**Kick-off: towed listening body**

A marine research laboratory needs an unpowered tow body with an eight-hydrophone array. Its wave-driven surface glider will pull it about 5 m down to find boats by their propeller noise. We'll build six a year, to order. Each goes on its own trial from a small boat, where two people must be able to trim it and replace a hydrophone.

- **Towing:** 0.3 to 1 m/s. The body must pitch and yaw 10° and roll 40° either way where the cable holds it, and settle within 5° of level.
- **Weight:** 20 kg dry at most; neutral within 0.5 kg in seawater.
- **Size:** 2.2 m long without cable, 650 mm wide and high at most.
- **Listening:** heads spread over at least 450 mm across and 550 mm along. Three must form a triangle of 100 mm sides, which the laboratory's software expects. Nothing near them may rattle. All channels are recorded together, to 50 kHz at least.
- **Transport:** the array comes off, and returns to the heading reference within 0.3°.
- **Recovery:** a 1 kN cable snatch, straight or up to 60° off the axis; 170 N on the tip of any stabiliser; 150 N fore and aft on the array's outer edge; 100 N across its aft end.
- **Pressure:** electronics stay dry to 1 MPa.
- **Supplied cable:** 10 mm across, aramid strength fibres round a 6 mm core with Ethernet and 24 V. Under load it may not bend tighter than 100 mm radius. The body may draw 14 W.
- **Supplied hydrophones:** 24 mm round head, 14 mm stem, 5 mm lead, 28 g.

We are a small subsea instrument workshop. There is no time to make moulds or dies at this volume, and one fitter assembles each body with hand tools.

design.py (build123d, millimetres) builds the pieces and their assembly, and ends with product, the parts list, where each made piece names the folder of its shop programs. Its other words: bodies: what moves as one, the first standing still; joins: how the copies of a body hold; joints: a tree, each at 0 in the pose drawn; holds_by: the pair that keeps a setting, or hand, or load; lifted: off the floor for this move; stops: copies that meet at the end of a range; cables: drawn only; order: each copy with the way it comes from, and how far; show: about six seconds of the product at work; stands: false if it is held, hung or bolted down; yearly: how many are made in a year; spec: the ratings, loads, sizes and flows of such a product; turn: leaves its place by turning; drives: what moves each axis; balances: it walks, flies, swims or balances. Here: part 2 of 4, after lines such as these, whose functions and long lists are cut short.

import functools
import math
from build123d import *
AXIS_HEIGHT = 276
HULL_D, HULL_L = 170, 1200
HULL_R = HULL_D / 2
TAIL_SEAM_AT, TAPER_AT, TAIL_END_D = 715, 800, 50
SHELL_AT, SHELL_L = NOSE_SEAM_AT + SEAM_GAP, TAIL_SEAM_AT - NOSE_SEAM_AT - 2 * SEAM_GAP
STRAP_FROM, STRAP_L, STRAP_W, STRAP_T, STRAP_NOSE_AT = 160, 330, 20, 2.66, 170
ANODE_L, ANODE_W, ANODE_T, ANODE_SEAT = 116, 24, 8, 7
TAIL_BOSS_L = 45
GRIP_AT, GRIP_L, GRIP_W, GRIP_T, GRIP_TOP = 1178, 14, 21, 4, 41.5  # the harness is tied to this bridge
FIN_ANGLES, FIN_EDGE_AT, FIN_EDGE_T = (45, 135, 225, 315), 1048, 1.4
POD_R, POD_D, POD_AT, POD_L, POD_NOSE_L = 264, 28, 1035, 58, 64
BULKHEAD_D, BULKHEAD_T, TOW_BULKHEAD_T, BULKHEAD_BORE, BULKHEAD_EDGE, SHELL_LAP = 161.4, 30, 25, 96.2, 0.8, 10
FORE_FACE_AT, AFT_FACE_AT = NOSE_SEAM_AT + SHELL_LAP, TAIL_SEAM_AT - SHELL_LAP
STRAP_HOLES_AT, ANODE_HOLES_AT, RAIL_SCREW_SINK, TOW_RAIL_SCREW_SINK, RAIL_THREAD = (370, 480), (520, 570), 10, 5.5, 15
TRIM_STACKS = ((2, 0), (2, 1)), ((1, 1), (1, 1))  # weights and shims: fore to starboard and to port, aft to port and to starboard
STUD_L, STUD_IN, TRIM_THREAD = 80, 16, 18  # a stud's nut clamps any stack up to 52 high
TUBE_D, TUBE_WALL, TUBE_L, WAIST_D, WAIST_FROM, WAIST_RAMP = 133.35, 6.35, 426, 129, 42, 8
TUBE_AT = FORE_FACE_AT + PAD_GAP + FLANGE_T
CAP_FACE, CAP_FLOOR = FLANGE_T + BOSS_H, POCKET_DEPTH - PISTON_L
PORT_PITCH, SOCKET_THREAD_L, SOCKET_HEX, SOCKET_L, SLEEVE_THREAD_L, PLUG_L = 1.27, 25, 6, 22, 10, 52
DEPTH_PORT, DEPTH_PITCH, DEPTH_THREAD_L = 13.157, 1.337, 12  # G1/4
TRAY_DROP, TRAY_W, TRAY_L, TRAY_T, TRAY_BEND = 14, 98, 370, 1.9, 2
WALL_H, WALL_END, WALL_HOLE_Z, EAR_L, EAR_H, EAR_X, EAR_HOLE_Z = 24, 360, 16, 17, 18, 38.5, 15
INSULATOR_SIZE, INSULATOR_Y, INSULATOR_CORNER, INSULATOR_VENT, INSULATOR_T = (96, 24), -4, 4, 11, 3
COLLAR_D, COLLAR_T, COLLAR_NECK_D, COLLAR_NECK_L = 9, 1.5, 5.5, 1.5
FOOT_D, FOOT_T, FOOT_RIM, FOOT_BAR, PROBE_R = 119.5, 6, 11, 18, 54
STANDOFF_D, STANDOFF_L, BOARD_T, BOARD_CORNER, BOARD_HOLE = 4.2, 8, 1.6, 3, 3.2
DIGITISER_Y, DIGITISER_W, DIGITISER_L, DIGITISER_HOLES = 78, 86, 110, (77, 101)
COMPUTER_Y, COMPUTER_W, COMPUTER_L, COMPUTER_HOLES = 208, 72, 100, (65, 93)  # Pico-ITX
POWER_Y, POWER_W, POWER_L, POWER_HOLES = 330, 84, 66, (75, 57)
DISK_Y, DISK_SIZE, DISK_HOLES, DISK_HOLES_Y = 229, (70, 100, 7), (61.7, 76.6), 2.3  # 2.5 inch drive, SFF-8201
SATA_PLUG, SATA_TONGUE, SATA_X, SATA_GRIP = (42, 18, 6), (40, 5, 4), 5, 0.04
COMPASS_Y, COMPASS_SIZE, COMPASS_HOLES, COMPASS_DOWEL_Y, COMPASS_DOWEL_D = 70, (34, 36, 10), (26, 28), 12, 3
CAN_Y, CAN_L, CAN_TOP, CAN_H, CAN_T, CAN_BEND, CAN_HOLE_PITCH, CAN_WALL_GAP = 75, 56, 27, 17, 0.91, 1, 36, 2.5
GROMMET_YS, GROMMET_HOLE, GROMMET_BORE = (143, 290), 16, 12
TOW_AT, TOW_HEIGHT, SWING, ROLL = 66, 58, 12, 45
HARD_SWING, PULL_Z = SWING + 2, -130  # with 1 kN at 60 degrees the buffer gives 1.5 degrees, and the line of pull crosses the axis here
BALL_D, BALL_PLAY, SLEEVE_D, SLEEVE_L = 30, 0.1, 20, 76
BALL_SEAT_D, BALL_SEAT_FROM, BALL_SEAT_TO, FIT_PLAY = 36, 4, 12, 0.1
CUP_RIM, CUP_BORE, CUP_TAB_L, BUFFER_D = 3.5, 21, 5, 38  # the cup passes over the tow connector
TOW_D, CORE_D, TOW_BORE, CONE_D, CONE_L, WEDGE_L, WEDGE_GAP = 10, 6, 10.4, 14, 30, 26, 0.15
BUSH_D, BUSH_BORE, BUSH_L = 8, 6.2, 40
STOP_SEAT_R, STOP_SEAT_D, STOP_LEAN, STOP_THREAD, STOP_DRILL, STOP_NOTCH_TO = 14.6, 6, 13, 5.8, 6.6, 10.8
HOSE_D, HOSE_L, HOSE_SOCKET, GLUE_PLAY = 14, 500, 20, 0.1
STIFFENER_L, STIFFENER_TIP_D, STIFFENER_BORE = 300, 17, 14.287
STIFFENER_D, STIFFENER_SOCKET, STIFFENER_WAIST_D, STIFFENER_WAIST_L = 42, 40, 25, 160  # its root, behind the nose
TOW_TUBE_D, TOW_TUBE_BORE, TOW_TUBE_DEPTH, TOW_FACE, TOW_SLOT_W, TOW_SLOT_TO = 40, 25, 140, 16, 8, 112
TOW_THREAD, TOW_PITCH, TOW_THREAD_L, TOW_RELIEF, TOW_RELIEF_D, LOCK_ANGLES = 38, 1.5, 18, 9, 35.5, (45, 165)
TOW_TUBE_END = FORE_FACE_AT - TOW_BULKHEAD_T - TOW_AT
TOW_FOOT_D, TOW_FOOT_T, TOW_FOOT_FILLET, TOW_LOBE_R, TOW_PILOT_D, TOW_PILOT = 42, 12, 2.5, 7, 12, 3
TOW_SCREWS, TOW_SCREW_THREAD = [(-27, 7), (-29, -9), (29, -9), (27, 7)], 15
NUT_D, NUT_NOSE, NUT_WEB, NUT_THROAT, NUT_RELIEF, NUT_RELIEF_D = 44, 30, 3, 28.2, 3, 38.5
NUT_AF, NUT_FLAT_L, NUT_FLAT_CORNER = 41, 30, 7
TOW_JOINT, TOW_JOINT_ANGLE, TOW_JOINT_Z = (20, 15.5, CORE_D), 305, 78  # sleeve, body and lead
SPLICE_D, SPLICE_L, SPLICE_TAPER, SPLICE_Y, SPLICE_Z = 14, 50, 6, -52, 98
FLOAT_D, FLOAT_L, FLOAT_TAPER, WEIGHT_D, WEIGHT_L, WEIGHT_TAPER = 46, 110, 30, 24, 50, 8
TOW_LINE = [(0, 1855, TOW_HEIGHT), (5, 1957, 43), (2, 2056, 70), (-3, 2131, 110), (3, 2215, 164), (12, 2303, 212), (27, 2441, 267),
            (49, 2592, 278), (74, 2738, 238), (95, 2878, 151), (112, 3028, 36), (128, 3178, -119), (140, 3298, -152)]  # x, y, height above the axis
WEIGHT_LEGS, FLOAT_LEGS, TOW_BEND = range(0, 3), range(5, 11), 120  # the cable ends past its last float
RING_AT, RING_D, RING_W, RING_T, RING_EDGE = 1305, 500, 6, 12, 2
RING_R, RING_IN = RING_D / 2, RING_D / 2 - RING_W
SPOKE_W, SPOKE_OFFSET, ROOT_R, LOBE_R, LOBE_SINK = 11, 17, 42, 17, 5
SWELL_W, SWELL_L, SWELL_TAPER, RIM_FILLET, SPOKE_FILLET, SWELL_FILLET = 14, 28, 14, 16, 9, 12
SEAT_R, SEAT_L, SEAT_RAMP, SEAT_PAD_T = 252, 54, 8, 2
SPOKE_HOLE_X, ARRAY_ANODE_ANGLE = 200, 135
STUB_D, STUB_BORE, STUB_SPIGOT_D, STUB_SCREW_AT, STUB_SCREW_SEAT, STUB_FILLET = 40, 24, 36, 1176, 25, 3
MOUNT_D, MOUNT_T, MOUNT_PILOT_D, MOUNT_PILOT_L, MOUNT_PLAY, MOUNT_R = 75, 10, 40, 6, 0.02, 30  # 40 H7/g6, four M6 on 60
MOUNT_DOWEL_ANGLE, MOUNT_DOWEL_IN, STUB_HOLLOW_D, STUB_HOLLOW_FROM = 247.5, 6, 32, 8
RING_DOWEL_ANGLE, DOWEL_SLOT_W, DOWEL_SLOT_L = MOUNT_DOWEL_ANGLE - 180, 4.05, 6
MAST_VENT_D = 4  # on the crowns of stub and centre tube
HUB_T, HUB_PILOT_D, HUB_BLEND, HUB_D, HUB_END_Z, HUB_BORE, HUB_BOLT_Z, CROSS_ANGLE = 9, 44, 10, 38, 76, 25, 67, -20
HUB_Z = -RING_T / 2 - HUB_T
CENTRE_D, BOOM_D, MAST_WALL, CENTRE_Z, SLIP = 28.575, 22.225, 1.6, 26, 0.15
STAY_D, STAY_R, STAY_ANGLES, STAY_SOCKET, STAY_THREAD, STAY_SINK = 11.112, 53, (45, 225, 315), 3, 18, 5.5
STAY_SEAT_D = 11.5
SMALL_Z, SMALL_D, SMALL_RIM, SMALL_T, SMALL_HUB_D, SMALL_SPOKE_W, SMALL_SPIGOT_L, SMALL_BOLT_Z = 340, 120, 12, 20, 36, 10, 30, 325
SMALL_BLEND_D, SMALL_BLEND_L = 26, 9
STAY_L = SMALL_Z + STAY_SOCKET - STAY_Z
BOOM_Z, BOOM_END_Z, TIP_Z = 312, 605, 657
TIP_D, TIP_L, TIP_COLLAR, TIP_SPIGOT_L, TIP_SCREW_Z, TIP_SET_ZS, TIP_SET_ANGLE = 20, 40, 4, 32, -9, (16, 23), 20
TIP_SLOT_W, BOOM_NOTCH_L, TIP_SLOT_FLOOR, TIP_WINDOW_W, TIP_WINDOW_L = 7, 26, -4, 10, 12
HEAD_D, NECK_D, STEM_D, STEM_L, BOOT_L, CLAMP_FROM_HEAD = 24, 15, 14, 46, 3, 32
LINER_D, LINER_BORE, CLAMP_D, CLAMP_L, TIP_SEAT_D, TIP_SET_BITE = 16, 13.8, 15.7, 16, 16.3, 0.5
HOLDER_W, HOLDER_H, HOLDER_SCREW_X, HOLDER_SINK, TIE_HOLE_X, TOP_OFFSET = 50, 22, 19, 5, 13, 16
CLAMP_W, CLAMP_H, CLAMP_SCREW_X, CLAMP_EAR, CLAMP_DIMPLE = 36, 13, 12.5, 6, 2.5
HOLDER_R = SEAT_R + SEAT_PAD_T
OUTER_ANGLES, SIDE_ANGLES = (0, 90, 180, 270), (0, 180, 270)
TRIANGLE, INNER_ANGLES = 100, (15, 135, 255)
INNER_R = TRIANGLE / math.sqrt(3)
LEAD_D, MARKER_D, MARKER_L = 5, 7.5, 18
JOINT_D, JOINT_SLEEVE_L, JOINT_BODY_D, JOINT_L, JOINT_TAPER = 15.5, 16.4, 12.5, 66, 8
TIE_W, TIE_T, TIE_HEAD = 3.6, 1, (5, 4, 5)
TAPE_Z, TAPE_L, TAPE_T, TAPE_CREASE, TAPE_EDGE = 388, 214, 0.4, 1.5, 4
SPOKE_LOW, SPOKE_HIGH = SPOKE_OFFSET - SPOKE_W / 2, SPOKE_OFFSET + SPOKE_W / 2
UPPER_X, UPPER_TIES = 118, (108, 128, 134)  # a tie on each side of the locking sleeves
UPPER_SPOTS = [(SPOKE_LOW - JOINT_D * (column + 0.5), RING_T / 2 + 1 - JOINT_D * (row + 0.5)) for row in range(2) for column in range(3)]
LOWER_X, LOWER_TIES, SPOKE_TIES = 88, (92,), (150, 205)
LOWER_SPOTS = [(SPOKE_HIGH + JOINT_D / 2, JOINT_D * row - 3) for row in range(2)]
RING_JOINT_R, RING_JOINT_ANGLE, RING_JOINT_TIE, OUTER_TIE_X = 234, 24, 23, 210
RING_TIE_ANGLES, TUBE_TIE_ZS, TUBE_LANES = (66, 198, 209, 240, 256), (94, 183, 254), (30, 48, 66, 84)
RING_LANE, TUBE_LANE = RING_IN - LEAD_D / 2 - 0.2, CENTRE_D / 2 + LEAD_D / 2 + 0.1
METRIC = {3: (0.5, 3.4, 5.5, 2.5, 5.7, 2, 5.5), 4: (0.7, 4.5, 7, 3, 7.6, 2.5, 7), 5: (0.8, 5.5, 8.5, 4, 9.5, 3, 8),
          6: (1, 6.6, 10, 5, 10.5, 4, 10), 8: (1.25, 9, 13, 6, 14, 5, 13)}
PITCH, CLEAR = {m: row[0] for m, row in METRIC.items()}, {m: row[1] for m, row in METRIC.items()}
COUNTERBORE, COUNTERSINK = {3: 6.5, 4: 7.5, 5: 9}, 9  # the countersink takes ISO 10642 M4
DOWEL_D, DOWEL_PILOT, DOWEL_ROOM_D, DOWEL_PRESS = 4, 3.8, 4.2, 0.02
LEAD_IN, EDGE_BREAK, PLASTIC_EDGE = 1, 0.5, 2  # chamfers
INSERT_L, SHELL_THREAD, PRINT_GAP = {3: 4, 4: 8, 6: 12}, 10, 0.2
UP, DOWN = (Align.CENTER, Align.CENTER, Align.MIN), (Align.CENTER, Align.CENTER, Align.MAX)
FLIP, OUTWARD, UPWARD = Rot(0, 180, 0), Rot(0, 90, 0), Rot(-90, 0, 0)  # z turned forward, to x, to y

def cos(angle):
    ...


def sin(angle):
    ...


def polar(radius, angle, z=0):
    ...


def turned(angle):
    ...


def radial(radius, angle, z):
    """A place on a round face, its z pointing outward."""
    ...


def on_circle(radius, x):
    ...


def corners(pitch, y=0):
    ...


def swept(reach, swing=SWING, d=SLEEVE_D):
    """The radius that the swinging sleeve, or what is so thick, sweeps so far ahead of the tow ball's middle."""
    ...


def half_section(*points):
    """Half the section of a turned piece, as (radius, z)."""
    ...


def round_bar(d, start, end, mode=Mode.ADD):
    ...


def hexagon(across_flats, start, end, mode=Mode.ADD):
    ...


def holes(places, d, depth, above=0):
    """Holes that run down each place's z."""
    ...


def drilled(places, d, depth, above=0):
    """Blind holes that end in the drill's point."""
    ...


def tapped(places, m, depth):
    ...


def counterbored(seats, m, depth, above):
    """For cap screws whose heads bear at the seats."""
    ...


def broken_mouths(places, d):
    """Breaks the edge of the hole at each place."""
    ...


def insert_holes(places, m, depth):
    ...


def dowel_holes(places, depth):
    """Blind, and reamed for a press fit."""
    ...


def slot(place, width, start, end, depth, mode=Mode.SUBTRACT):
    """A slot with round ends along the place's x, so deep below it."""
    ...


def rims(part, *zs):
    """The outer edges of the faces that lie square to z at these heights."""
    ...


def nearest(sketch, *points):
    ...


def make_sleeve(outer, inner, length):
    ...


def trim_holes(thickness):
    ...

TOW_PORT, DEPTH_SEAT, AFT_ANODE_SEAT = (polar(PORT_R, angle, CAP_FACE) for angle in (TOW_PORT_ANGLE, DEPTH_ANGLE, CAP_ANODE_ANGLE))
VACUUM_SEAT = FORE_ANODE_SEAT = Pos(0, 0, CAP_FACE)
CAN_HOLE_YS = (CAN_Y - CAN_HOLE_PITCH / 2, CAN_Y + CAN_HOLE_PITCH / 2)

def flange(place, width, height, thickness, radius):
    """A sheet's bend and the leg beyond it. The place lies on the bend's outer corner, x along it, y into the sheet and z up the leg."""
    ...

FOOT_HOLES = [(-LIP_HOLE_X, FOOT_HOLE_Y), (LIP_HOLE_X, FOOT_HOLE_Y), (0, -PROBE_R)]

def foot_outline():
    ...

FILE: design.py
def make_tray_foot():
    """The tray's free end slides in the tube on it."""
    with BuildPart() as foot:
        extrude(foot_outline(), FOOT_T)
        holes([Pos(x, y, FOOT_T) for x, y in FOOT_HOLES], CLEAR[3], FOOT_T)
    return foot.part


CAN_W = TRAY_W + 2 * CAN_T
CAN_WALL_W, CAN_WALL_H = TRAY_W - 4 * CAN_BEND - 2 * CAN_T, CAN_TOP - STANDOFF_L - BOARD_T - CAN_WALL_GAP
CAN_SIDE_L = CAN_L - 2 * (CAN_BEND + CAN_T) - 2


def make_screening_can():
    """Over the digitiser's analogue stages. It lies on its back, its walls up."""
    bend = CAN_BEND + CAN_T
    with BuildPart() as can:
        Box(CAN_W - 2 * bend, CAN_L - 2 * bend, CAN_T, align=UP)
        for side in (-1, 1):
            flange(Pos(side * CAN_W / 2, 0, 0) * turned(90 * side), CAN_SIDE_L, CAN_H, CAN_T, CAN_BEND)
            flange(Pos(0, side * CAN_L / 2, 0) * turned(90 + 90 * side), CAN_WALL_W, CAN_WALL_H, CAN_T, CAN_BEND)
        holes([Pos(CAN_W / 2, y - CAN_Y, CAN_TOP - WALL_HOLE_Z) * OUTWARD for y in CAN_HOLE_YS], CLEAR[3], CAN_W)
    return can.part


def make_board(width, length, pitch):
    with BuildPart() as board:
        with BuildSketch():
            RectangleRounded(width, length, BOARD_CORNER)
            with Locations(*corners(pitch)):
                Circle(BOARD_HOLE / 2, mode=Mode.SUBTRACT)
        extrude(amount=BOARD_T)
    return board.part


def make_digitiser():
    return make_board(DIGITISER_W, DIGITISER_L, DIGITISER_HOLES)


def make_power_board():
    return make_board(POWER_W, POWER_L, POWER_HOLES)


# ---------------------------------------------------------------- tow point; the origin is the middle of the ball
SEAT_BALL = (BALL_D + BALL_PLAY) / 2
TOW_SHOULDER = TOW_FACE + TOW_THREAD_L + TOW_RELIEF
TOW_HOLES = [Pos(x, y, TOW_TUBE_END - TOW_FOOT_T) * FLIP for x, y in TOW_SCREWS]
CONE_MOUTH = math.sqrt(BALL_D ** 2 - CONE_D ** 2) / 2
STOP_R, STOP_SEAT = METRIC[3][2] / 2, Rot(STOP_LEAN, 0, 0) * radial(STOP_SEAT_R, 90, 0)
SEAT_D, CUP_TAB_W, BUFFER_FROM = BALL_SEAT_D - FIT_PLAY, TOW_SLOT_W - FIT_PLAY, BALL_SEAT_TO + NUT_WEB
NUT_LOCKS = [radial(NUT_D / 2, angle, TOW_SHOULDER - TOW_RELIEF / 2) for angle in LOCK_ANGLES]


def tow_foot():
    middle, lobes = (0, 0, TOW_FOOT_D / 2), [(x, y, TOW_LOBE_R) for x, y in TOW_SCREWS]
    return belt([middle, *lobes[:2], middle, *lobes[2:]], 0)


def make_tow_tube():
    """It takes the cable's pull, from any side, to the tow bulkhead. The slack core is laid into its open slot, with its connector on; the slot's mouth keys the ball cup."""
    foot = TOW_TUBE_END - TOW_FOOT_T
    with BuildPart() as neck:
        round_bar(TOW_TUBE_D, TOW_SHOULDER, foot)
        round_bar(3 * TOW_TUBE_D, foot, TOW_TUBE_END)
        fillet([edge for edge in neck.edges().filter_by(GeomType.CIRCLE) if edge.radius < TOW_TUBE_D and edge.center().Z > foot - 1], TOW_FOOT_FILLET)
        extrude(tow_foot(), TOW_TUBE_END, dir=(0, 0, 1), mode=Mode.INTERSECT)
    with BuildPart() as tube:
        add(neck.part)
        round_bar(TOW_THREAD, TOW_FACE, TOW_FACE + TOW_THREAD_L)
        round_bar(TOW_RELIEF_D, TOW_FACE + TOW_THREAD_L, TOW_SHOULDER)
        round_bar(TOW_PILOT_D, TOW_TUBE_END, TOW_TUBE_END + TOW_PILOT)
        chamfer(rims(tube.part, TOW_FACE, TOW_TUBE_END + TOW_PILOT), LEAD_IN)
        drilled([FLIP], TOW_TUBE_BORE, TOW_TUBE_DEPTH)
        slot(Pos(0, -TOW_TUBE_D / 2, 0) * Rot(90, 0, 90), TOW_SLOT_W, -TOW_SLOT_W, TOW_SLOT_TO, TOW_TUBE_D / 2)
        holes(TOW_HOLES, CLEAR[6], TOW_FOOT_T)
    return tube.part


def make_ball_nut():
    """A union nut, round inside: it turns on alone, while cup, ball, cable and core stand still. Its throat is smaller than the ball, should the seat fail.
    Two set screws lock it in the tube's wide relief, at whatever angle it seats."""
    with BuildPart() as nut:
        round_bar(NUT_D, -NUT_NOSE, TOW_SHOULDER)
        chamfer(rims(nut.part, -NUT_NOSE), EDGE_BREAK)
        for d, start, end in ((BUFFER_D + GLUE_PLAY, -NUT_NOSE, -BUFFER_FROM), (NUT_THROAT, -BUFFER_FROM, -BALL_SEAT_TO), (BALL_SEAT_D, -BALL_SEAT_TO, TOW_FACE),
                              (NUT_RELIEF_D, TOW_FACE, TOW_FACE + NUT_RELIEF), (TOW_THREAD, TOW_FACE + NUT_RELIEF, TOW_SHOULDER)):
            round_bar(d, start, end, Mode.SUBTRACT)
        chamfer(nut.faces().sort_by(Axis.Z)[0].inner_wires()[0].edges(), EDGE_BREAK)
        with BuildSketch(Plane.XZ):
            with Locations(*[(side * (NUT_AF + NUT_FLAT_L) / 2, 0) for side in (-1, 1)]):
                RectangleRounded(NUT_FLAT_L, NUT_FLAT_L, NUT_FLAT_CORNER)
        extrude(amount=NUT_D / 2, both=True, mode=Mode.SUBTRACT)
        holes(NUT_LOCKS, 4, NUT_D / 4)
    return nut.part


def make_mouth_buffer():
    """Polyurethane in the nut's mouth. It stops the swing without a knock, and the sleeve presses it aft onto the nut's web. z runs forward from the ball's middle."""
    with BuildPart() as buffer:
        revolve(half_section((swept(BUFFER_FROM), BUFFER_FROM), (BUFFER_D / 2, BUFFER_FROM), (BUFFER_D / 2, NUT_NOSE), (swept(NUT_NOSE), NUT_NOSE)), Axis.Z)
    return buffer.part


def make_ball_seat():
    """It lies ahead of the ball and takes the pull, so that steel doesn't rub on aluminium. Its cone clears the sleeve. z runs forward from the ball's middle."""
    with BuildPart() as seat:
        round_bar(SEAT_D, BALL_SEAT_FROM, BALL_SEAT_TO)
        Sphere(SEAT_BALL, mode=Mode.SUBTRACT)
        Cone(swept(0, HARD_SWING), swept(BALL_SEAT_TO, HARD_SWING), BALL_SEAT_TO, align=UP, mode=Mode.SUBTRACT)
    return seat.part


def make_ball_cup():
    """The seat behind the ball. Its tab lies in the tow tube's slot, and its notch of a quarter turn, open to the front, stops the roll on plastic."""
    with BuildPart() as tab:
        round_bar(SEAT_D, TOW_FACE, TOW_FACE + CUP_TAB_L)
        Box(CUP_TAB_W, SEAT_D, TOW_FACE + CUP_TAB_L, align=(Align.CENTER, Align.MAX, Align.MIN), mode=Mode.INTERSECT)
    with BuildPart() as cup:
        round_bar(SEAT_D, -CUP_RIM, TOW_FACE)
        add(tab.part)
        with BuildSketch(Plane.XZ):
            with BuildLine():
                heel = on_circle(SEAT_BALL, CUP_BORE / 2)
                Polyline(heel, (CUP_BORE / 2, TOW_FACE + CUP_TAB_L), (0, TOW_FACE + CUP_TAB_L), (0, -CUP_RIM), (SEAT_BALL, -CUP_RIM), (SEAT_BALL, 0))
                TangentArc((SEAT_BALL, 0), heel, tangent=(0, 1))
            make_face()
        revolve(axis=Axis.Z, mode=Mode.SUBTRACT)
        chamfer(cup.faces().sort_by(Axis.Z)[0].edges(), EDGE_BREAK)
        with Locations(turned(90 - ROLL) * Pos(-STOP_R, -STOP_R, STOP_NOTCH_TO)):
            Box(SEAT_D, SEAT_D, SEAT_D, align=(Align.MIN, Align.MIN, Align.MAX), mode=Mode.SUBTRACT)
    return cup.part


def make_tow_ball():
    """The cable's termination: its strength fibres are potted in the cone. The roll stop's hole is blind, so that no resin runs into it."""
    with BuildPart() as ball:
        round_bar(SLEEVE_D, -SLEEVE_L, 0)
        chamfer(rims(ball.part, -SLEEVE_L), EDGE_BREAK)
        Sphere(BALL_D / 2)
        revolve(half_section((0, -SLEEVE_L), (HOSE_D / 2, -SLEEVE_L), (HOSE_D / 2, HOSE_SOCKET - SLEEVE_L), (TOW_BORE / 2, HOSE_SOCKET - SLEEVE_L),
                             (TOW_BORE / 2, CONE_MOUTH - CONE_L), (CONE_D / 2, CONE_MOUTH), (CONE_D / 2, BALL_D), (0, BALL_D)), Axis.Z, mode=Mode.SUBTRACT)
        holes([STOP_SEAT], STOP_SEAT_D, 0, BALL_D / 2)
        holes([STOP_SEAT], 3, STOP_THREAD)
        drilled([STOP_SEAT], 3 - PITCH[3], STOP_DRILL)
    return ball.part


WEDGE_TIP_D = TOW_BORE - 2 * WEDGE_GAP
WEDGE_D, WEDGE_BORE = WEDGE_TIP_D + (CONE_D - TOW_BORE) * WEDGE_L / CONE_L, BUSH_D + 0.2


def make_cable_wedge():
    """It spreads the fibres against the cone, so that pull tightens it; the core passes through."""
    with BuildPart() as wedge:
        Cone(WEDGE_TIP_D / 2, WEDGE_D / 2, WEDGE_L, align=UP)
        round_bar(WEDGE_BORE, 0, WEDGE_L, Mode.SUBTRACT)
    return wedge.part


def make_core_bush():
    """It lines the wedge, and eases the core where the ball swings."""
    return make_sleeve(BUSH_D, BUSH_BORE, BUSH_L)


def make_tow_cable():
    """The first two of its 60 metres, as they lie in the water; y runs forward from the large ring."""
    end = (0, RING_AT - TOW_AT + CONE_L - CONE_MOUTH, TOW_HEIGHT)
    with BuildPart() as tow_cable:
        with BuildLine() as way:
            FilletPolyline(end, *TOW_LINE, radius=TOW_BEND)
        with BuildSketch(Plane(end, z_dir=(0, 1, 0))):
            Circle(TOW_D / 2)
        sweep(path=way.line)
    return tow_cable.part


def make_stiffener_hose():
    return make_sleeve(HOSE_D - GLUE_PLAY, TOW_BORE, HOSE_L)


STIFFENER_RUN = [(STIFFENER_D, 0), (STIFFENER_D, STIFFENER_SOCKET), (STIFFENER_WAIST_D, STIFFENER_WAIST_L), (STIFFENER_TIP_D, STIFFENER_L)]  # diameter, z


def make_bend_stiffener():
    """Polyurethane of 95 Shore A, bonded over two diameters of the sleeve. With the ball on its stop it keeps the cable to a radius of ten diameters:
    its thick cone under 1 kN at 60 degrees, its slim one under the body's weight square to the hull. z runs forward from its root."""
    with BuildPart() as stiffener:
        revolve(half_section((STIFFENER_BORE / 2, 0), *[(d / 2, z) for d, z in STIFFENER_RUN], (STIFFENER_BORE / 2, STIFFENER_L)), Axis.Z)
        holes([FLIP], SLEEVE_D + GLUE_PLAY, STIFFENER_SOCKET)
        chamfer(stiffener.faces().sort_by(Axis.Z)[0].edges(), LEAD_IN)
    return stiffener.part


def make_bead(d, length, taper, bore=TOW_BORE):
    """Threaded on a cable and bonded there."""
    with BuildPart() as bead:
        round_bar(d, -length / 2, length / 2)
        ends = [(bore / 2, -length / 2), (d / 2 - taper / 2, -length / 2), (d / 2, taper - length / 2)]
        revolve(half_section(*ends, *[(r, -z) for r, z in ends[::-1]]), Axis.Z, mode=Mode.INTERSECT)
    return bead.part


def make_cable_float():
    return make_bead(FLOAT_D, FLOAT_L, FLOAT_TAPER)


def make_cable_weight():
    return make_bead(WEIGHT_D, WEIGHT_L, WEIGHT_TAPER)


# ---------------------------------------------------------------- array
STUB_FACE = RING_AT + HUB_Z - HULL_L
STUB_HOLES = [radial(STUB_SPIGOT_D / 2, angle, STUB_SCREW_AT - HULL_L) for angle in FIN_ANGLES]
MOUNT_HOLES, RING_HOLES = ([polar(MOUNT_R, angle) for angle in angles] for angles in (FIN_ANGLES, OUTER_ANGLES))
MOUNT_DOWEL, RING_DOWEL = polar(MOUNT_R, MOUNT_DOWEL_ANGLE), polar(MOUNT_R, RING_DOWEL_ANGLE, -RING_T / 2) * FLIP
STUB_VENT = radial(STUB_D / 2, 90, STUB_FACE - MOUNT_T - STUB_FILLET - MAST_VENT_D)


def make_tail_stub():
    """Its origin is at the tail cone's end."""
    with BuildPart() as stub:
        round_bar(STUB_SPIGOT_D, -TAIL_BOSS_L, 0)
        round_bar(STUB_D, 0, STUB_FACE - MOUNT_T)
        round_bar(MOUNT_D, STUB_FACE - MOUNT_T, STUB_FACE)
        round_bar(MOUNT_PILOT_D - MOUNT_PLAY, STUB_FACE, STUB_FACE + MOUNT_PILOT_L)
        fillet([edge for edge in stub.edges().filter_by(GeomType.CIRCLE) if abs(edge.radius - STUB_D / 2) < 1e-3 and edge.center().Z > 1], STUB_FILLET)
        chamfer(rims(stub.part, -TAIL_BOSS_L, STUB_FACE - MOUNT_T, STUB_FACE + MOUNT_PILOT_L), LEAD_IN)
        round_bar(STUB_BORE, -TAIL_BOSS_L, STUB_FACE + MOUNT_PILOT_L, Mode.SUBTRACT)
        round_bar(STUB_HOLLOW_D, STUB_HOLLOW_FROM, STUB_FACE + MOUNT_PILOT_L, Mode.SUBTRACT)
        holes([Pos(0, 0, STUB_FACE) * hole for hole in MOUNT_HOLES], 6, MOUNT_T)
        dowel_holes([Pos(0, 0, STUB_FACE) * MOUNT_DOWEL], MOUNT_DOWEL_IN)
        holes(STUB_HOLES, 5, STUB_SPIGOT_D / 2)
        holes([STUB_VENT], MAST_VENT_D, STUB_D / 2)
    return stub.part


HUB_L, HUB_RECESS = HUB_END_Z - HUB_Z, MOUNT_PILOT_L + 0.5
HUB_CROSS_HOLE = radial(HUB_D / 2, CROSS_ANGLE, HUB_BOLT_Z - HUB_Z)


def dowel_slot(angle):
    with BuildSketch() as outline:
        with Locations(turned(angle) * Pos(MOUNT_R, 0)):
            SlotOverall(DOWEL_SLOT_L, DOWEL_SLOT_W)
    return outline.sketch


def make_hub():
    """z = 0 lies on the stub's flange. The large ring sits on its pilot, the centre tube on the bare floor of its bore.
    The pilots centre stub and ring; their dowels lie in radial slots, and so set only the angle."""
    with BuildPart() as hub:
        round_bar(MOUNT_D, 0, HUB_T)
        round_bar(HUB_PILOT_D, HUB_T, HUB_T + RING_T)
        round_bar(HUB_D, HUB_T + RING_T, HUB_L)
        with Locations((0, 0, HUB_T + RING_T)):
            Cone(HUB_PILOT_D / 2, HUB_D / 2, HUB_BLEND, align=UP)
        chamfer(rims(hub.part, HUB_L), PLASTIC_EDGE)
        round_bar(MOUNT_PILOT_D, 0, HUB_RECESS, Mode.SUBTRACT)
        round_bar(HUB_BORE, 0, HUB_L, Mode.SUBTRACT)
        round_bar(CENTRE_D + SLIP, CENTRE_Z - HUB_Z, HUB_L, Mode.SUBTRACT)
        chamfer([face.inner_wires()[0].edge() for face in hub.faces().sort_by(Axis.Z)[::len(hub.faces()) - 1]], EDGE_BREAK)
        holes([Pos(0, 0, HUB_T) * hole for hole in MOUNT_HOLES], CLEAR[6], HUB_T)
        holes([Pos(0, 0, HUB_T) * hole for hole in RING_HOLES], 4, HUB_T)
        for angle in (MOUNT_DOWEL_ANGLE, RING_DOWEL_ANGLE):
            extrude(dowel_slot(angle), HUB_T, mode=Mode.SUBTRACT)
        holes([HUB_CROSS_HOLE], CLEAR[4], HUB_D)
    return hub.part


SWELL_IN, RING_BORE, RING_FACE = RING_R - SWELL_W, HUB_PILOT_D + SLIP, Pos(0, 0, RING_T / 2)
SEAT_HOLES = [turned(angle) * Pos(SEAT_R, side * HOLDER_SCREW_X, 0) * OUTWARD for angle in OUTER_ANGLES for side in (-1, 1)]
STAY_SEATS = [polar(STAY_R, angle, LOBE_SINK - RING_T / 2) * FLIP for angle in STAY_ANGLES]
STAY_COUNTERBORES = [seat * Pos(0, 0, LOBE_SINK) for seat in STAY_SEATS]
STAY_SOCKETS = [RING_FACE * polar(STAY_R, angle) for angle in STAY_ANGLES]
ARRAY_ANODE_HOLE, SPOKE_HOLE = RING_FACE * polar(STAY_R, ARRAY_ANODE_ANGLE), RING_FACE * turned(FIN_ANGLES[0]) * Pos(SPOKE_HOLE_X, SPOKE_OFFSET)


def ring_window():
    """Between the spoke along x and the spoke along y."""
    rim, swell = on_circle(RING_IN, SPOKE_HIGH)[::-1], on_circle(SWELL_IN, -SPOKE_LOW)
    taper = on_circle(RING_IN, SWELL_L + SWELL_TAPER), on_circle(SWELL_IN, SWELL_L)
    with BuildSketch() as window:
        with BuildLine():
            Polyline(swell, (-SPOKE_LOW, STAY_R), (0, SPOKE_HIGH), rim)
            RadiusArc(rim, taper[0], -RING_IN)
            Line(*taper)
            RadiusArc(taper[1], swell, -SWELL_IN)
        make_face()
        Circle(ROOT_R, mode=Mode.SUBTRACT)
        with Locations((0, STAY_R)):
            Circle(LOBE_R, mode=Mode.SUBTRACT)
        fillet(nearest(window, rim), RIM_FILLET)
        fillet(nearest(window, swell, (-SPOKE_LOW, STAY_R + LOBE_R), (LOBE_R, ROOT_R), (ROOT_R, SPOKE_HIGH)), SPOKE_FILLET)
        fillet(nearest(window, *taper), SWELL_FILLET)
    return window.sketch


def ring_rim():
    """The outer edge, with a flat seat for each holder."""
    foot = on_circle(RING_R, SEAT_L / 2 + SEAT_RAMP)
    with BuildSketch() as rim:
        with PolarLocations(0, len(OUTER_ANGLES)):
            Polygon((0, 0), foot, (SEAT_L / 2, SEAT_R), (-SEAT_L / 2, SEAT_R), (-foot[0], foot[1]), align=None)
        Circle(RING_R)
        fillet([vertex for vertex in rim.vertices() if min(abs(vertex.X), abs(vertex.Y)) > SEAT_L / 4], SPOKE_FILLET)
    return rim.sketch


def make_large_ring():
    """Ring, spokes and root in one plate, stiff enough to keep the outer heads within 0.2 mm at 1 m/s."""
    with BuildPart() as ring:
        with BuildSketch():
            add(ring_rim())
            add([turned(angle) * ring_window() for angle in FIN_ANGLES], mode=Mode.SUBTRACT)
        extrude(amount=RING_T / 2, both=True)
        fillet(ring.edges().group_by(Axis.Z)[0] + ring.edges().group_by(Axis.Z)[-1], RING_EDGE)
        holes([RING_FACE], RING_BORE, RING_T)
        holes([RING_FACE * hole for hole in MOUNT_HOLES], CLEAR[6], RING_T)
        drilled([RING_DOWEL], DOWEL_D - DOWEL_PRESS, MOUNT_DOWEL_IN + 1)
        holes([ARRAY_ANODE_HOLE], CLEAR[5], RING_T)
        holes([SPOKE_HOLE], CLEAR[3], RING_T)
        holes([RING_FACE * hole for hole in RING_HOLES], CLEAR[4], RING_T)
        holes(STAY_SOCKETS, STAY_SEAT_D, STAY_SOCKET)
        counterbored(STAY_SEATS, 5, RING_T, LOBE_SINK)
        holes(SEAT_HOLES, 4, RING_T)
        broken_mouths([RING_FACE, FLIP * RING_FACE], RING_BORE)
        broken_mouths(STAY_SOCKETS, STAY_SEAT_D)
        broken_mouths(STAY_COUNTERBORES, COUNTERBORE[5])
    return ring.part

def make_holder_pad():
    with BuildPart() as pad:
        with BuildSketch():
            RectangleRounded(HOLDER_W, CLAMP_L, RING_EDGE)
            with Locations((-HOLDER_SCREW_X, 0), (HOLDER_SCREW_X, 0)):
                Circle(CLEAR[4] / 2, mode=Mode.SUBTRACT)
        extrude(amount=SEAT_PAD_T)
    return pad.part


HOLDER_SEATS = [Pos(side * HOLDER_SCREW_X, HOLDER_H - HOLDER_SINK, 0) * UPWARD for side in (-1, 1)]
CLAMP_SEATS = [Pos(side * CLAMP_SCREW_X, CLAMP_EAR, 0) * UPWARD for side in (-1, 1)]
CLAMP_INSERTS = [Pos(side * CLAMP_SCREW_X, 0, 0) * UPWARD for side in (-1, 1)]
TOP_CLAMP = Pos(0, HOLDER_H / 2, TOP_OFFSET) * Rot(-90, 0, 180)


def make_block(width, height, corner, start, end, edge_round=1):
    """A block that stands on y = 0, with rounded shoulders."""
    with BuildPart() as block:
        with BuildSketch(Plane.XY.offset(start)) as outline:
            Rectangle(width, height, align=(Align.CENTER, Align.MIN))
            fillet(outline.vertices().group_by(Axis.Y)[-1], corner)
        extrude(amount=end - start)
        fillet([edge for edge in rims(block.part, start, end) if edge.center().Y > 0], edge_round)
    return block.part


def make_holder():
    """It presses a hydrophone's liner onto the pad."""
    with BuildPart() as holder:
        add(make_block(HOLDER_W, HOLDER_H, 3, -CLAMP_L / 2, CLAMP_L / 2))
        with BuildSketch():
            SlotOverall(2 * CLAMP_D, LINER_D, rotation=90)
            with Locations((-TIE_HOLE_X, HOLDER_H / 2), (TIE_HOLE_X, HOLDER_H / 2)):
                Circle(CLEAR[3] / 2)
        extrude(amount=CLAMP_L, both=True, mode=Mode.SUBTRACT)
        counterbored(HOLDER_SEATS, 4, HOLDER_H, HOLDER_SINK)
    return holder.part


def make_top_block():
    """The top hydrophone stands in the seat in its aft face, and points outward."""
    with BuildPart() as block:
        add(make_block(HOLDER_W, HOLDER_H, 3, -CLAMP_L / 2, TOP_OFFSET))
        with Locations(TOP_CLAMP):
            Cylinder(CLAMP_D / 2, 2 * HOLDER_H, mode=Mode.SUBTRACT)
        insert_holes([TOP_CLAMP * place for place in CLAMP_INSERTS], 4, INSERT_L[4] + 1.5)
        counterbored(HOLDER_SEATS, 4, HOLDER_H, HOLDER_SINK)
    return block.part


def make_clamp_cap():
    with BuildPart() as cap:
        add(make_block(CLAMP_W, CLAMP_H, 7, -CLAMP_L / 2, CLAMP_L / 2, PLASTIC_EDGE))
        holes([Pos(0, (CLAMP_D / 2 + CLAMP_H) / 2, CLAMP_L / 2)], CLAMP_DIMPLE, CLAMP_DIMPLE)
        Cylinder(CLAMP_D / 2, CLAMP_L, mode=Mode.SUBTRACT)
        counterbored(CLAMP_SEATS, 4, CLAMP_H, CLAMP_H)
    return cap.part


def make_liner():
    """It bears on the shoulder of a hydrophone's stem, which fixes the head's place."""
    return make_sleeve(LINER_D, LINER_BORE, CLAMP_L)


CROSS_HOLE = radial(CENTRE_D / 2, CROSS_ANGLE, SMALL_BOLT_Z)
CENTRE_HOLES = [radial(CENTRE_D / 2, CROSS_ANGLE, z - CENTRE_Z) for z in (HUB_BOLT_Z, SMALL_BOLT_Z)]
CENTRE_VENT = radial(CENTRE_D / 2, 90, SMALL_Z - SMALL_SPIGOT_L - MAST_VENT_D - CENTRE_Z)


def make_centre_tube():
    """It floods from both ends. Its vent lets out the air ahead of the small ring's spigot."""
    with BuildPart() as tube:
        add(make_sleeve(CENTRE_D, CENTRE_D - 2 * MAST_WALL, SMALL_Z - CENTRE_Z))
        holes(CENTRE_HOLES, CLEAR[4], CENTRE_D)
        holes([CENTRE_VENT], MAST_VENT_D, CENTRE_D / 2)
    return tube.part


STAY_ENDS = [FLIP, Pos(0, 0, STAY_L)]


def make_stay_rod():
    with BuildPart() as rod:
        round_bar(STAY_D, 0, STAY_L)
        chamfer(rod.edges().filter_by(GeomType.CIRCLE), EDGE_BREAK)
        tapped(STAY_ENDS, 5, STAY_THREAD)
    return rod.part


INNER_CLAMPS = [turned(angle - 90) * Pos(0, INNER_R, SMALL_T / 2) for angle in INNER_ANGLES]
SMALL_SEATS = [polar(STAY_R, angle, SMALL_T - STAY_SINK) for angle in STAY_ANGLES]


def make_small_ring():
    """A wheel with three hydrophone seats. Its spigot is bonded in the centre tube, and the boom in it."""
    with BuildPart() as ring:
        with BuildSketch():
            Circle(SMALL_D / 2)
            with BuildSketch(mode=Mode.SUBTRACT) as windows:
                Circle(SMALL_D / 2 - SMALL_RIM)
                Circle(SMALL_HUB_D / 2, mode=Mode.SUBTRACT)
                with PolarLocations(0, 3, INNER_ANGLES[0] + 60):
                    Rectangle(SMALL_D / 2, SMALL_SPOKE_W, align=(Align.MIN, Align.CENTER), mode=Mode.SUBTRACT)
                fillet(windows.vertices(), 4)
        extrude(amount=SMALL_T)
        fillet(ring.edges().group_by(Axis.Z)[0] + ring.edges().group_by(Axis.Z)[-1], RING_EDGE)
        with Locations(*INNER_CLAMPS):
            Box(CLAMP_W, CLAMP_H, CLAMP_L, align=(Align.CENTER, Align.MAX, Align.CENTER))
            Box(CLAMP_W + 2, CLAMP_H, SMALL_T, align=(Align.CENTER, Align.MIN, Align.CENTER), mode=Mode.SUBTRACT)
            Cylinder(CLAMP_D / 2, SMALL_T, mode=Mode.SUBTRACT)
        with Locations(*[polar(STAY_R, angle) for angle in STAY_ANGLES]):
            round_bar(STAY_D + 2.6, 0, SMALL_T)
        round_bar(CENTRE_D - 2 * MAST_WALL - 2 * PRINT_GAP, -SMALL_SPIGOT_L, 0)
        chamfer(rims(ring.part, -SMALL_SPIGOT_L), 0.6)
        with Locations((0, 0, SMALL_T)):
            Cone(SMALL_HUB_D / 2 - RING_EDGE - 0.5, SMALL_BLEND_D / 2, SMALL_BLEND_L, align=UP)
        round_bar(BOOM_D + 2 * PRINT_GAP, BOOM_Z - SMALL_Z, SMALL_T + SMALL_BLEND_L, Mode.SUBTRACT)
        with Locations((0, 0, SMALL_T + SMALL_BLEND_L)):
            Cone(BOOM_D / 2 + PRINT_GAP, BOOM_D / 2 + PRINT_GAP + EDGE_BREAK, EDGE_BREAK, align=DOWN, mode=Mode.SUBTRACT)
        round_bar(BOOM_D - 4 * MAST_WALL, -SMALL_SPIGOT_L, 0, Mode.SUBTRACT)
        holes([Pos(0, 0, -SMALL_Z) * CROSS_HOLE], CLEAR[4], CENTRE_D)
        counterbored(SMALL_SEATS, 5, SMALL_T, STAY_SINK)
        holes([polar(STAY_R, angle) * FLIP for angle in STAY_ANGLES], STAY_D + 2 * PRINT_GAP, STAY_SOCKET)
        insert_holes([clamp * place for clamp in INNER_CLAMPS for place in CLAMP_INSERTS], 4, INSERT_L[4] + 1.5)
    return ring.part


BOOM_L = BOOM_END_Z - BOOM_Z
ON_TOP = Rot(-90, 0, -90)  # z up, x aft
TIP_SCREW = radial(BOOM_D / 2, CROSS_ANGLE, TIP_SCREW_Z)
BOOM_CROSS_HOLE, BOOM_TIP_HOLE = radial(BOOM_D / 2, CROSS_ANGLE, SMALL_BOLT_Z - BOOM_Z), Pos(0, 0, BOOM_L) * TIP_SCREW
TIP_SETS = [radial(TIP_D / 2, TIP_SET_ANGLE, z) for z in TIP_SET_ZS]
TIP_SPIGOT_D, TIP_BORE = BOOM_D - 2 * MAST_WALL - 2 * SLIP, STEM_D + 0.5
TIP_LINER_Z = TIP_Z - BOOM_END_Z - CLAMP_FROM_HEAD - CLAMP_L / 2


def make_boom():
    """The tip hydrophone's lead comes up through the notch in its end. Its cross hole is tapped, so that the bolt joins it to the array's anode."""
    with BuildPart() as boom:
        add(make_sleeve(BOOM_D, BOOM_D - 2 * MAST_WALL, BOOM_L))
        slot(Pos(0, BOOM_D / 2, BOOM_L) * ON_TOP, TIP_SLOT_W, -BOOM_NOTCH_L, TIP_SLOT_W, BOOM_D / 2)
        holes([BOOM_CROSS_HOLE], 4, BOOM_D)
        holes([BOOM_TIP_HOLE], CLEAR[3], BOOM_D / 2)
    return boom.part


def make_tip_holder():
    """Its origin is at the boom's end. The lead is laid into its open slot, with its connector on; the liner slides in by hand, and two set screws press on it.
    The slot runs right through the spigot: it vents the boom's crown at launch, and drains the mast when the body hangs by its cable."""
    with BuildPart() as holder:
        revolve(half_section((0, 0), (BOOM_D / 2, 0), (BOOM_D / 2, TIP_COLLAR - (BOOM_D - TIP_D) / 2), (TIP_D / 2, TIP_COLLAR), (TIP_D / 2, TIP_L), (0, TIP_L)), Axis.Z)
        round_bar(TIP_SPIGOT_D, -TIP_SPIGOT_L, 0)
        chamfer(rims(holder.part, -TIP_SPIGOT_L), LEAD_IN)
        holes([Pos(0, 0, TIP_L)], TIP_SEAT_D, TIP_L - TIP_LINER_Z)
        chamfer(holder.faces().sort_by(Axis.Z)[-1].inner_wires()[0].edges(), EDGE_BREAK)
        holes([Pos(0, 0, TIP_L)], TIP_BORE, TIP_L - TIP_COLLAR)
        slot(Pos(0, BOOM_D / 2, 0) * ON_TOP, TIP_SLOT_W, -TIP_SPIGOT_L - TIP_SLOT_W, TIP_L + TIP_SLOT_W, BOOM_D / 2 - TIP_SLOT_FLOOR)
        slot(turned(-90) * Pos(0, TIP_D / 2, TIP_L) * ON_TOP, TIP_WINDOW_W, -TIP_WINDOW_L, TIP_WINDOW_W, TIP_D / 2)
        holes([TIP_SCREW], 3, BOOM_D / 2)
        holes(TIP_SETS, 3, TIP_D / 2)
    return holder.part


# ---------------------------------------------------------------- bought parts
def shank(m, length):
    revolve(half_section((0, 0), (m / 2, 0), (m / 2, 0.12 * m - length), (0.38 * m, -length), (0, -length)), Axis.Z)


def make_cap_screw(m, length):
    head, key = METRIC[m][2:4]
    with BuildPart() as screw:
        round_bar(head, 0, m)
        chamfer(rims(screw.part, m), 0.1 * m)
        shank(m, length)
        hexagon(key, 0.45 * m, m, Mode.SUBTRACT)
    return screw.part


def make_button_screw(m, length):
    head, key = METRIC[m][4:6]
    with BuildPart() as screw:
        with BuildSketch(Plane.XZ):
            with BuildLine():
                Polyline((0.2 * head, 0.55 * m), (0, 0.55 * m), (0, 0), (head / 2, 0), (head / 2, 0.08 * m))
                RadiusArc((head / 2, 0.08 * m), (0.2 * head, 0.55 * m), -0.6 * head)
            make_face()
        revolve(axis=Axis.Z)
        shank(m, length)
        hexagon(key, 0.2 * m, m, Mode.SUBTRACT)
    return screw.part


def make_flat_screw(m, length):
    with BuildPart() as screw:
        Cone(m / 2, 1.12 * m, 0.62 * m, align=DOWN)
        shank(m, length)
        hexagon(METRIC[m][5], -0.44 * m, 0, Mode.SUBTRACT)
    return screw.part


def make_set_screw(m, length):
    with BuildPart() as screw:
        shank(m, length)
        hexagon(m / 2, -0.4 * m, 0, Mode.SUBTRACT)
    return screw.part


def make_lock_nut(m, height, collar):
    with BuildPart() as nut:
        hexagon(METRIC[m][6], 0, height)
        round_bar(0.94 * METRIC[m][6], height, height + collar)
        round_bar(m, 0, height + collar, Mode.SUBTRACT)
    return nut.part


def make_insert(m, length):
    with BuildPart() as insert:
        round_bar(m + 1, -length, 0)
        round_bar(m, -length, 0, Mode.SUBTRACT)
    return insert.part


def make_clinch_nut():
    with BuildPart() as nut:
        round_bar(6.3, 0, 1.5)
        round_bar(STANDOFF_D, -0.9, 0)
        round_bar(3, -0.9, 1.5, Mode.SUBTRACT)
    return nut.part


def make_dowel(d, length):
    with BuildPart() as dowel:
        round_bar(d, 0, length)
        chamfer(dowel.edges().filter_by(GeomType.CIRCLE), 0.1 * d)
    return dowel.part


def make_o_ring(bore, cord):
    with BuildPart() as ring:
        Torus((bore + cord) / 2, cord / 2)
    return ring.part


def make_hydrophone():
    """The origin is the middle of its head; the stem points to -z."""
    shoulder = CLAMP_FROM_HEAD - CLAMP_L / 2
    with BuildPart() as hydrophone:
        Sphere(HEAD_D / 2)
        round_bar(NECK_D, -shoulder, 0)
        round_bar(STEM_D, -STEM_L, -shoulder)
        round_bar(LEAD_D + 1, -STEM_L - BOOT_L, -STEM_L)
        chamfer(rims(hydrophone.part, -STEM_L), 1.5)
    return hydrophone.part


def make_inline_connector(sleeve, body, lead):
    """A mated pair, along z."""
    with BuildPart() as joint:
        half = [(0, -JOINT_L / 2), (lead / 2 + 1, -JOINT_L / 2), (body / 2, JOINT_TAPER - JOINT_L / 2)]
        revolve(half_section(*half, *[(r, -z) for r, z in half[::-1]]), Axis.Z)
        round_bar(sleeve, -JOINT_SLEEVE_L / 2, JOINT_SLEEVE_L / 2)
    return joint.part


def make_socket(port, across_flats, nose):
    with BuildPart() as socket:
        hexagon(across_flats, 0, SOCKET_HEX)
        round_bar(nose, SOCKET_HEX, SOCKET_L + SLEEVE_THREAD_L)
        round_bar(port, -SOCKET_THREAD_L, 0)
        with Locations((0, nose / 2, SOCKET_L)):
            Box(3, 3.5, SLEEVE_THREAD_L, align=UP, mode=Mode.SUBTRACT)  # keyway
    return socket.part


def make_plug(nose, sleeve, tail):
    """With its locking sleeve, which screws onto the socket."""
    with BuildPart() as plug:
        revolve(half_section((nose / 2, 0), (sleeve / 2, 0), (sleeve / 2, 24), (nose / 2, 27), (nose / 2, 36), (tail / 2, PLUG_L), (0, PLUG_L),
                             (0, SLEEVE_THREAD_L), (nose / 2, SLEEVE_THREAD_L)), Axis.Z)
    return plug.part


def make_stud():
    with BuildPart() as stud:
        round_bar(8, -STUD_L, 0)
    return stud.part


def make_collar():
    """A nylon shoulder washer; its neck points to -z."""
    with BuildPart() as collar:
        round_bar(COLLAR_D, 0, COLLAR_T)
        round_bar(COLLAR_NECK_D, -COLLAR_NECK_L, 0)
        round_bar(4.1, -COLLAR_NECK_L, COLLAR_T, Mode.SUBTRACT)
    return collar.part


def make_depth_sensor():
    with BuildPart() as sensor:
        hexagon(19, 0, 8)
        round_bar(15, 8, 16)
        round_bar(DEPTH_PORT, -DEPTH_THREAD_L, 0)
        holes([Pos(0, 0, 16)], 6, 4)
    return sensor.part


ANODE_SEATS = [Pos(at - sum(ANODE_HOLES_AT) / 2, 0, ANODE_SEAT) for at in ANODE_HOLES_AT]


def make_belly_anode():
    with BuildPart() as anode:
        slot(Pos(0, 0, ANODE_T), ANODE_W, -ANODE_L / 2, ANODE_L / 2, ANODE_T, Mode.ADD)
        fillet(rims(anode.part, ANODE_T), 4)
        holes(ANODE_SEATS, CLEAR[4], ANODE_T)
        holes(ANODE_SEATS, 8.5, 0, ANODE_T)
    return anode.part


COMPUTER_PORTS = {"network": (-16, 44, 18, 6, 6), "supply": (16, 44, 14, 6, 6), "depth": (29, 30, 6, 10, 6),
                  "data": (14, -44, 10, 6, 6), "disk": (-14, -44, 14, 6, 6), "compass": (-29, -30, 6, 10, 6)}  # x, y, width, length, height
CHIP_H, SINK_SIZE, SINK_FINS = 3, (48, 56, 16), 9


def make_computer():
    with BuildPart() as computer:
        add(make_board(COMPUTER_W, COMPUTER_L, COMPUTER_HOLES))
        for x, y, *size in [*COMPUTER_PORTS.values(), (0, -4, 30, 30, CHIP_H)]:
            with Locations((x, y, BOARD_T)):
                Box(*size, align=UP)
    return computer.part


def make_heat_sink():
    pitch = SINK_SIZE[0] / (SINK_FINS - 0.6)
    with BuildPart() as sink:
        Box(*SINK_SIZE, align=UP)
        with Locations((0, 0, 3)), GridLocations(pitch, 0, SINK_FINS - 1, 1):
            Box(0.6 * pitch, *SINK_SIZE[1:], align=UP, mode=Mode.SUBTRACT)
    return sink.part


def make_unit(size, screws=(), dowels=(), depth=5):
    """A cased unit that stands on z = 0, with M3 holes in its base."""
    with BuildPart() as unit:
        Box(*size, align=UP)
        fillet(unit.edges().filter_by(Axis.Z), 2)
        if screws:
            holes([Pos(x, y, 0) * FLIP for x, y in screws], 3, depth)
        if dowels:
            holes([Pos(x, y, 0) * FLIP for x, y in dowels], 3.05, depth)
    return unit.part


SATA_SEAT = Pos(SATA_X, -DISK_SIZE[1] / 2, DISK_SIZE[2] / 2)


def make_disk():
    with BuildPart() as disk:
        add(make_unit(DISK_SIZE, corners(DISK_HOLES, DISK_HOLES_Y), depth=4))
        with Locations(SATA_SEAT):
            Box(*SATA_TONGUE, align=(Align.CENTER, Align.MIN, Align.CENTER), mode=Mode.SUBTRACT)
    return disk.part


def make_disk_plug():
    with BuildPart() as plug:
        Box(*SATA_PLUG, align=(Align.CENTER, Align.MAX, Align.CENTER))
        Box(*SATA_TONGUE[:2], SATA_TONGUE[2] + SATA_GRIP, align=(Align.CENTER, Align.MIN, Align.CENTER))
    return plug.part


def make_grommet():
    with BuildPart() as grommet:
        round_bar(GROMMET_HOLE + 4, -1.5, TRAY_T + 1.5)
        add(make_sleeve(GROMMET_HOLE + 5, GROMMET_HOLE, TRAY_T), mode=Mode.SUBTRACT)
        round_bar(GROMMET_BORE, -2, TRAY_T + 2, Mode.SUBTRACT)
    return grommet.part


def belt(circles, grow):
    """What a band encloses that runs counter-clockwise round circles (x, y, radius)."""
    leave = [math.degrees(math.atan2(y1 - y0, x1 - x0) - math.acos((r0 - r1) / math.hypot(x1 - x0, y1 - y0)))
             for (x0, y0, r0), (x1, y1, r1) in zip(circles, circles[1:] + circles[:1])]
    with BuildSketch() as inside:
        with BuildLine():
            arcs = [CenterArc((x, y), r + grow, start, (end - start) % 360) for (x, y, r), start, end in zip(circles, leave[-1:] + leave[:-1], leave)]
            for one, other in zip(arcs, arcs[1:] + arcs[:1]):
                Line(one @ 1, other @ 0)
        make_face()
    return inside.sketch


def make_tie(circles, head_angle):
    """A cable tie drawn tight round circles, its head on the first."""
    x, y, r = circles[0]
    with BuildPart() as tie:
        extrude(belt(circles, TIE_T), TIE_W / 2, both=True)
        with Locations(Pos(x, y, 0) * turned(head_angle - 90) * Pos(0, r, 0)):
            Box(*TIE_HEAD, align=(Align.CENTER, Align.MIN, Align.CENTER))
        extrude(belt(circles, 0), TIE_W, both=True, mode=Mode.SUBTRACT)
    return tie.part


def taped(grow):
    """The boom with the lead on its crown, or what lies so far outside them."""
    with BuildSketch() as section:
        Circle(BOOM_D / 2 + grow)
        SlotCenterToCenter(BOOM_D + 2 * LEAD_R, 2 * (LEAD_R + grow), rotation=90)
        fillet([vertex for vertex in section.vertices() if BOOM_D / 4 < vertex.Y < BOOM_D / 2 + grow], TAPE_CREASE - grow)
    return section.sketch


def make_lead_tape():
    """Laid along the boom and pressed down on both sides of the tip hydrophone's lead, which stands as a ridge."""
    with BuildPart() as tape:
        with BuildSketch():
            add(taped(TAPE_T))
            add(taped(0), mode=Mode.SUBTRACT)
            with Locations((0, TAPE_EDGE)):
                Rectangle(2 * BOOM_D, BOOM_D, align=(Align.CENTER, Align.MIN), mode=Mode.INTERSECT)
        extrude(amount=TAPE_L)
    return tape.part


# What each kind of tie runs round.
LEAD_R, JOINT_R, CORNER_Z = LEAD_D / 2 + 0.1, JOINT_D / 2, RING_T / 2 - RING_EDGE
SPOKE_CORNERS = [(SPOKE_HIGH - RING_EDGE, CORNER_Z, RING_EDGE), (SPOKE_LOW + RING_EDGE, CORNER_Z, RING_EDGE),
                 (SPOKE_LOW + RING_EDGE, -CORNER_Z, RING_EDGE), (SPOKE_HIGH - RING_EDGE, -CORNER_Z, RING_EDGE)]
RETURN_LANES = [(SPOKE_OFFSET + side * LEAD_R, -14 - row * 2 * LEAD_R) for row in (0, 1) for side in (1, -1)]
LOWER_LANES = [(SPOKE_HIGH + LEAD_R, side * LEAD_R) for side in (-1, 1)]
RING_CORNERS = [(RING_R - RING_EDGE, -CORNER_Z, RING_EDGE), (RING_R - RING_EDGE, CORNER_Z, RING_EDGE)]
OUTER_LANES = [(SPOKE_LOW - LEAD_R, 0), (SPOKE_OFFSET, -RING_T / 2 - LEAD_R)]
CHORD_X = math.sqrt((RING_R - RING_EDGE) ** 2 - (RING_JOINT_TIE - TIE_W / 2) ** 2)
TOW_JOINT_SPOT = polar((TOW_TUBE_D + TOW_JOINT[0]) / 2, TOW_JOINT_ANGLE)
TIES = {
    "Upper bundle tie": ([*[(*UPPER_SPOTS[k], JOINT_BODY_D / 2) for k in (5, 3)], (*RETURN_LANES[2], LEAD_R), SPOKE_CORNERS[3], *SPOKE_CORNERS[:2], (*UPPER_SPOTS[2], JOINT_BODY_D / 2)], 200),
    "Lower bundle tie": ([(*LOWER_SPOTS[0], JOINT_R), (*LOWER_SPOTS[1], JOINT_R), *SPOKE_CORNERS[1:3]], -20),
    "Spoke tie": ([(*LOWER_LANES[0], LEAD_R), (*LOWER_LANES[1], LEAD_R), *SPOKE_CORNERS], -30),
    "Ring tie": ([*RING_CORNERS, (RING_IN + RING_EDGE, CORNER_Z, RING_EDGE), (RING_LANE, 0, LEAD_R + 0.3), (RING_IN + RING_EDGE, -CORNER_Z, RING_EDGE)], -90),
    "Outer spoke tie": ([*[(*lane, LEAD_R) for lane in OUTER_LANES], SPOKE_CORNERS[3], *SPOKE_CORNERS[:2]], 200),
    "Connector tie": ([(CHORD_X, -CORNER_Z, RING_EDGE), (CHORD_X, CORNER_Z, RING_EDGE), (RING_JOINT_R, 0, JOINT_BODY_D / 2)], -45),
    "Tow tie": ([(*list(TOW_JOINT_SPOT.position)[:2], TOW_JOINT[0] / 2), (0, 0, TOW_TUBE_D / 2)], TOW_JOINT_ANGLE),
    "Harness tie": ([*[(side * 3 * LEAD_R, GRIP_TOP + 3 * LEAD_R, LEAD_R) for side in (1, -1)],
                     *[(side * (GRIP_W - GRIP_T) / 2, GRIP_TOP - GRIP_T / 2, GRIP_T / 2) for side in (-1, 1)]], 45),
    "Tube tie": ([*[(TUBE_LANE * cos(angle), TUBE_LANE * sin(angle), LEAD_R) for angle in TUBE_LANES], (0, 0, CENTRE_D / 2)], 0),
}

# ---------------------------------------------------------------- places
BODY = Pos(0, RING_AT, AXIS_HEIGHT) * Rot(90, 0, 0)


def at(station):
    return BODY * Pos(0, 0, station)


def aft_of_ring(z):
    return at(RING_AT + z)


def along(start, end):
    """The middle between two points, z from the one to the other."""
    return Location(Plane((start + end) / 2, z_dir=end - start))


def spot(frame, x=0, y=0, z=0):
    return (frame * Pos(x, y, z)).position


RING, SMALL, TIP, TAIL, STUB, SHELL = at(RING_AT), aft_of_ring(SMALL_Z), aft_of_ring(BOOM_END_Z), at(TAIL_SEAM_AT), at(HULL_L), at(SHELL_AT)
FORE_BULKHEAD, AFT_BULKHEAD = at(FORE_FACE_AT) * FLIP, at(AFT_FACE_AT)
STACKS = [(bulkhead * hole, *stack) for bulkhead, thickness, stacks in zip((FORE_BULKHEAD, AFT_BULKHEAD), (TOW_BULKHEAD_T, BULKHEAD_T), TRIM_STACKS)
          for hole, stack in zip(trim_holes(thickness), stacks)]
CAPS = FORE_CAP, AFT_CAP = at(TUBE_AT) * FLIP, at(TUBE_AT + TUBE_L)
TOW = at(TOW_AT) * Pos(0, TOW_HEIGHT, 0)
TOW_CONNECTOR, SPLICE = TOW * Pos(0, 0, TOW_JOINT_Z) * TOW_JOINT_SPOT, TOW * Pos(0, SPLICE_Y, SPLICE_Z) * Rot(90, 0, 0)
INSULATOR = AFT_CAP * Pos(0, 0, CAP_FLOOR - INSULATOR_T)
TRAY = INSULATOR * Pos(0, -TRAY_DROP, 0) * UPWARD
FOOT = TRAY * Pos(0, TRAY_L, TRAY_DROP) * Rot(90, 0, 0) * FLIP
DIGITISER, COMPUTER = TRAY * Pos(0, DIGITISER_Y, STANDOFF_L), TRAY * Pos(0, COMPUTER_Y, STANDOFF_L)
POWER = TRAY * Pos(0, POWER_Y, TRAY_T - STANDOFF_L) * FLIP
DISK, COMPASS = TRAY * Pos(0, DISK_Y, 0) * FLIP, TRAY * Pos(0, COMPASS_Y, 0) * FLIP
PROBE, PROBE_SIZE = FOOT * Pos(0, -PROBE_R, 0) * FLIP, (24, 8, 7)
FINS = [at(FIN_EDGE_AT) * turned(angle) for angle in FIN_ANGLES]
PODS = [at(POD_AT) * turned(angle) * Pos(POD_R, 0, 0) for angle in FIN_ANGLES[2:]]
UPPER, LOWER = RING * turned(FIN_ANGLES[0]), RING * turned(FIN_ANGLES[2])  # the two spokes that carry connectors
CAP_ANODES, ARRAY_ANODE = (FORE_CAP * FORE_ANODE_SEAT, AFT_CAP * AFT_ANODE_SEAT), RING * ARRAY_ANODE_HOLE * Pos(0, 0, -RING_T) * FLIP
HOLDERS, TOP_BLOCK = [RING * turned(angle - 90) * Pos(0, HOLDER_R, 0) for angle in SIDE_ANGLES], RING * Pos(0, HOLDER_R, 0)
CLAMP_CAPS = [*[SMALL * clamp for clamp in INNER_CLAMPS], TOP_BLOCK * TOP_CLAMP]
CLAMPS = [*[holder * Pos(0, CLAMP_D / 2, 0) for holder in HOLDERS], *CLAMP_CAPS, aft_of_ring(TIP_Z - CLAMP_FROM_HEAD)]
STRAP = at(STRAP_FROM) * Pos(0, HULL_R, 0) * ON_TOP
BELLY = at(sum(ANODE_HOLES_AT) / 2) * turned(180) * Pos(0, HULL_R, 0) * ON_TOP
TOW_POINTS = [Vector(x, y, AXIS_HEIGHT + z) for x, y, z in TOW_LINE]
ALONG_SPOKE = Rot(0, 90, 90)  # z out along the spoke, x across it, y aft
UPPER_JOINTS = [UPPER * Pos(UPPER_X, y, z) * OUTWARD for y, z in UPPER_SPOTS]
LOWER_JOINTS = [LOWER * Pos(LOWER_X, y, z) * OUTWARD for y, z in LOWER_SPOTS]
RING_JOINT = RING * turned(RING_JOINT_ANGLE) * Pos(RING_JOINT_R, 0, 0) * UPWARD
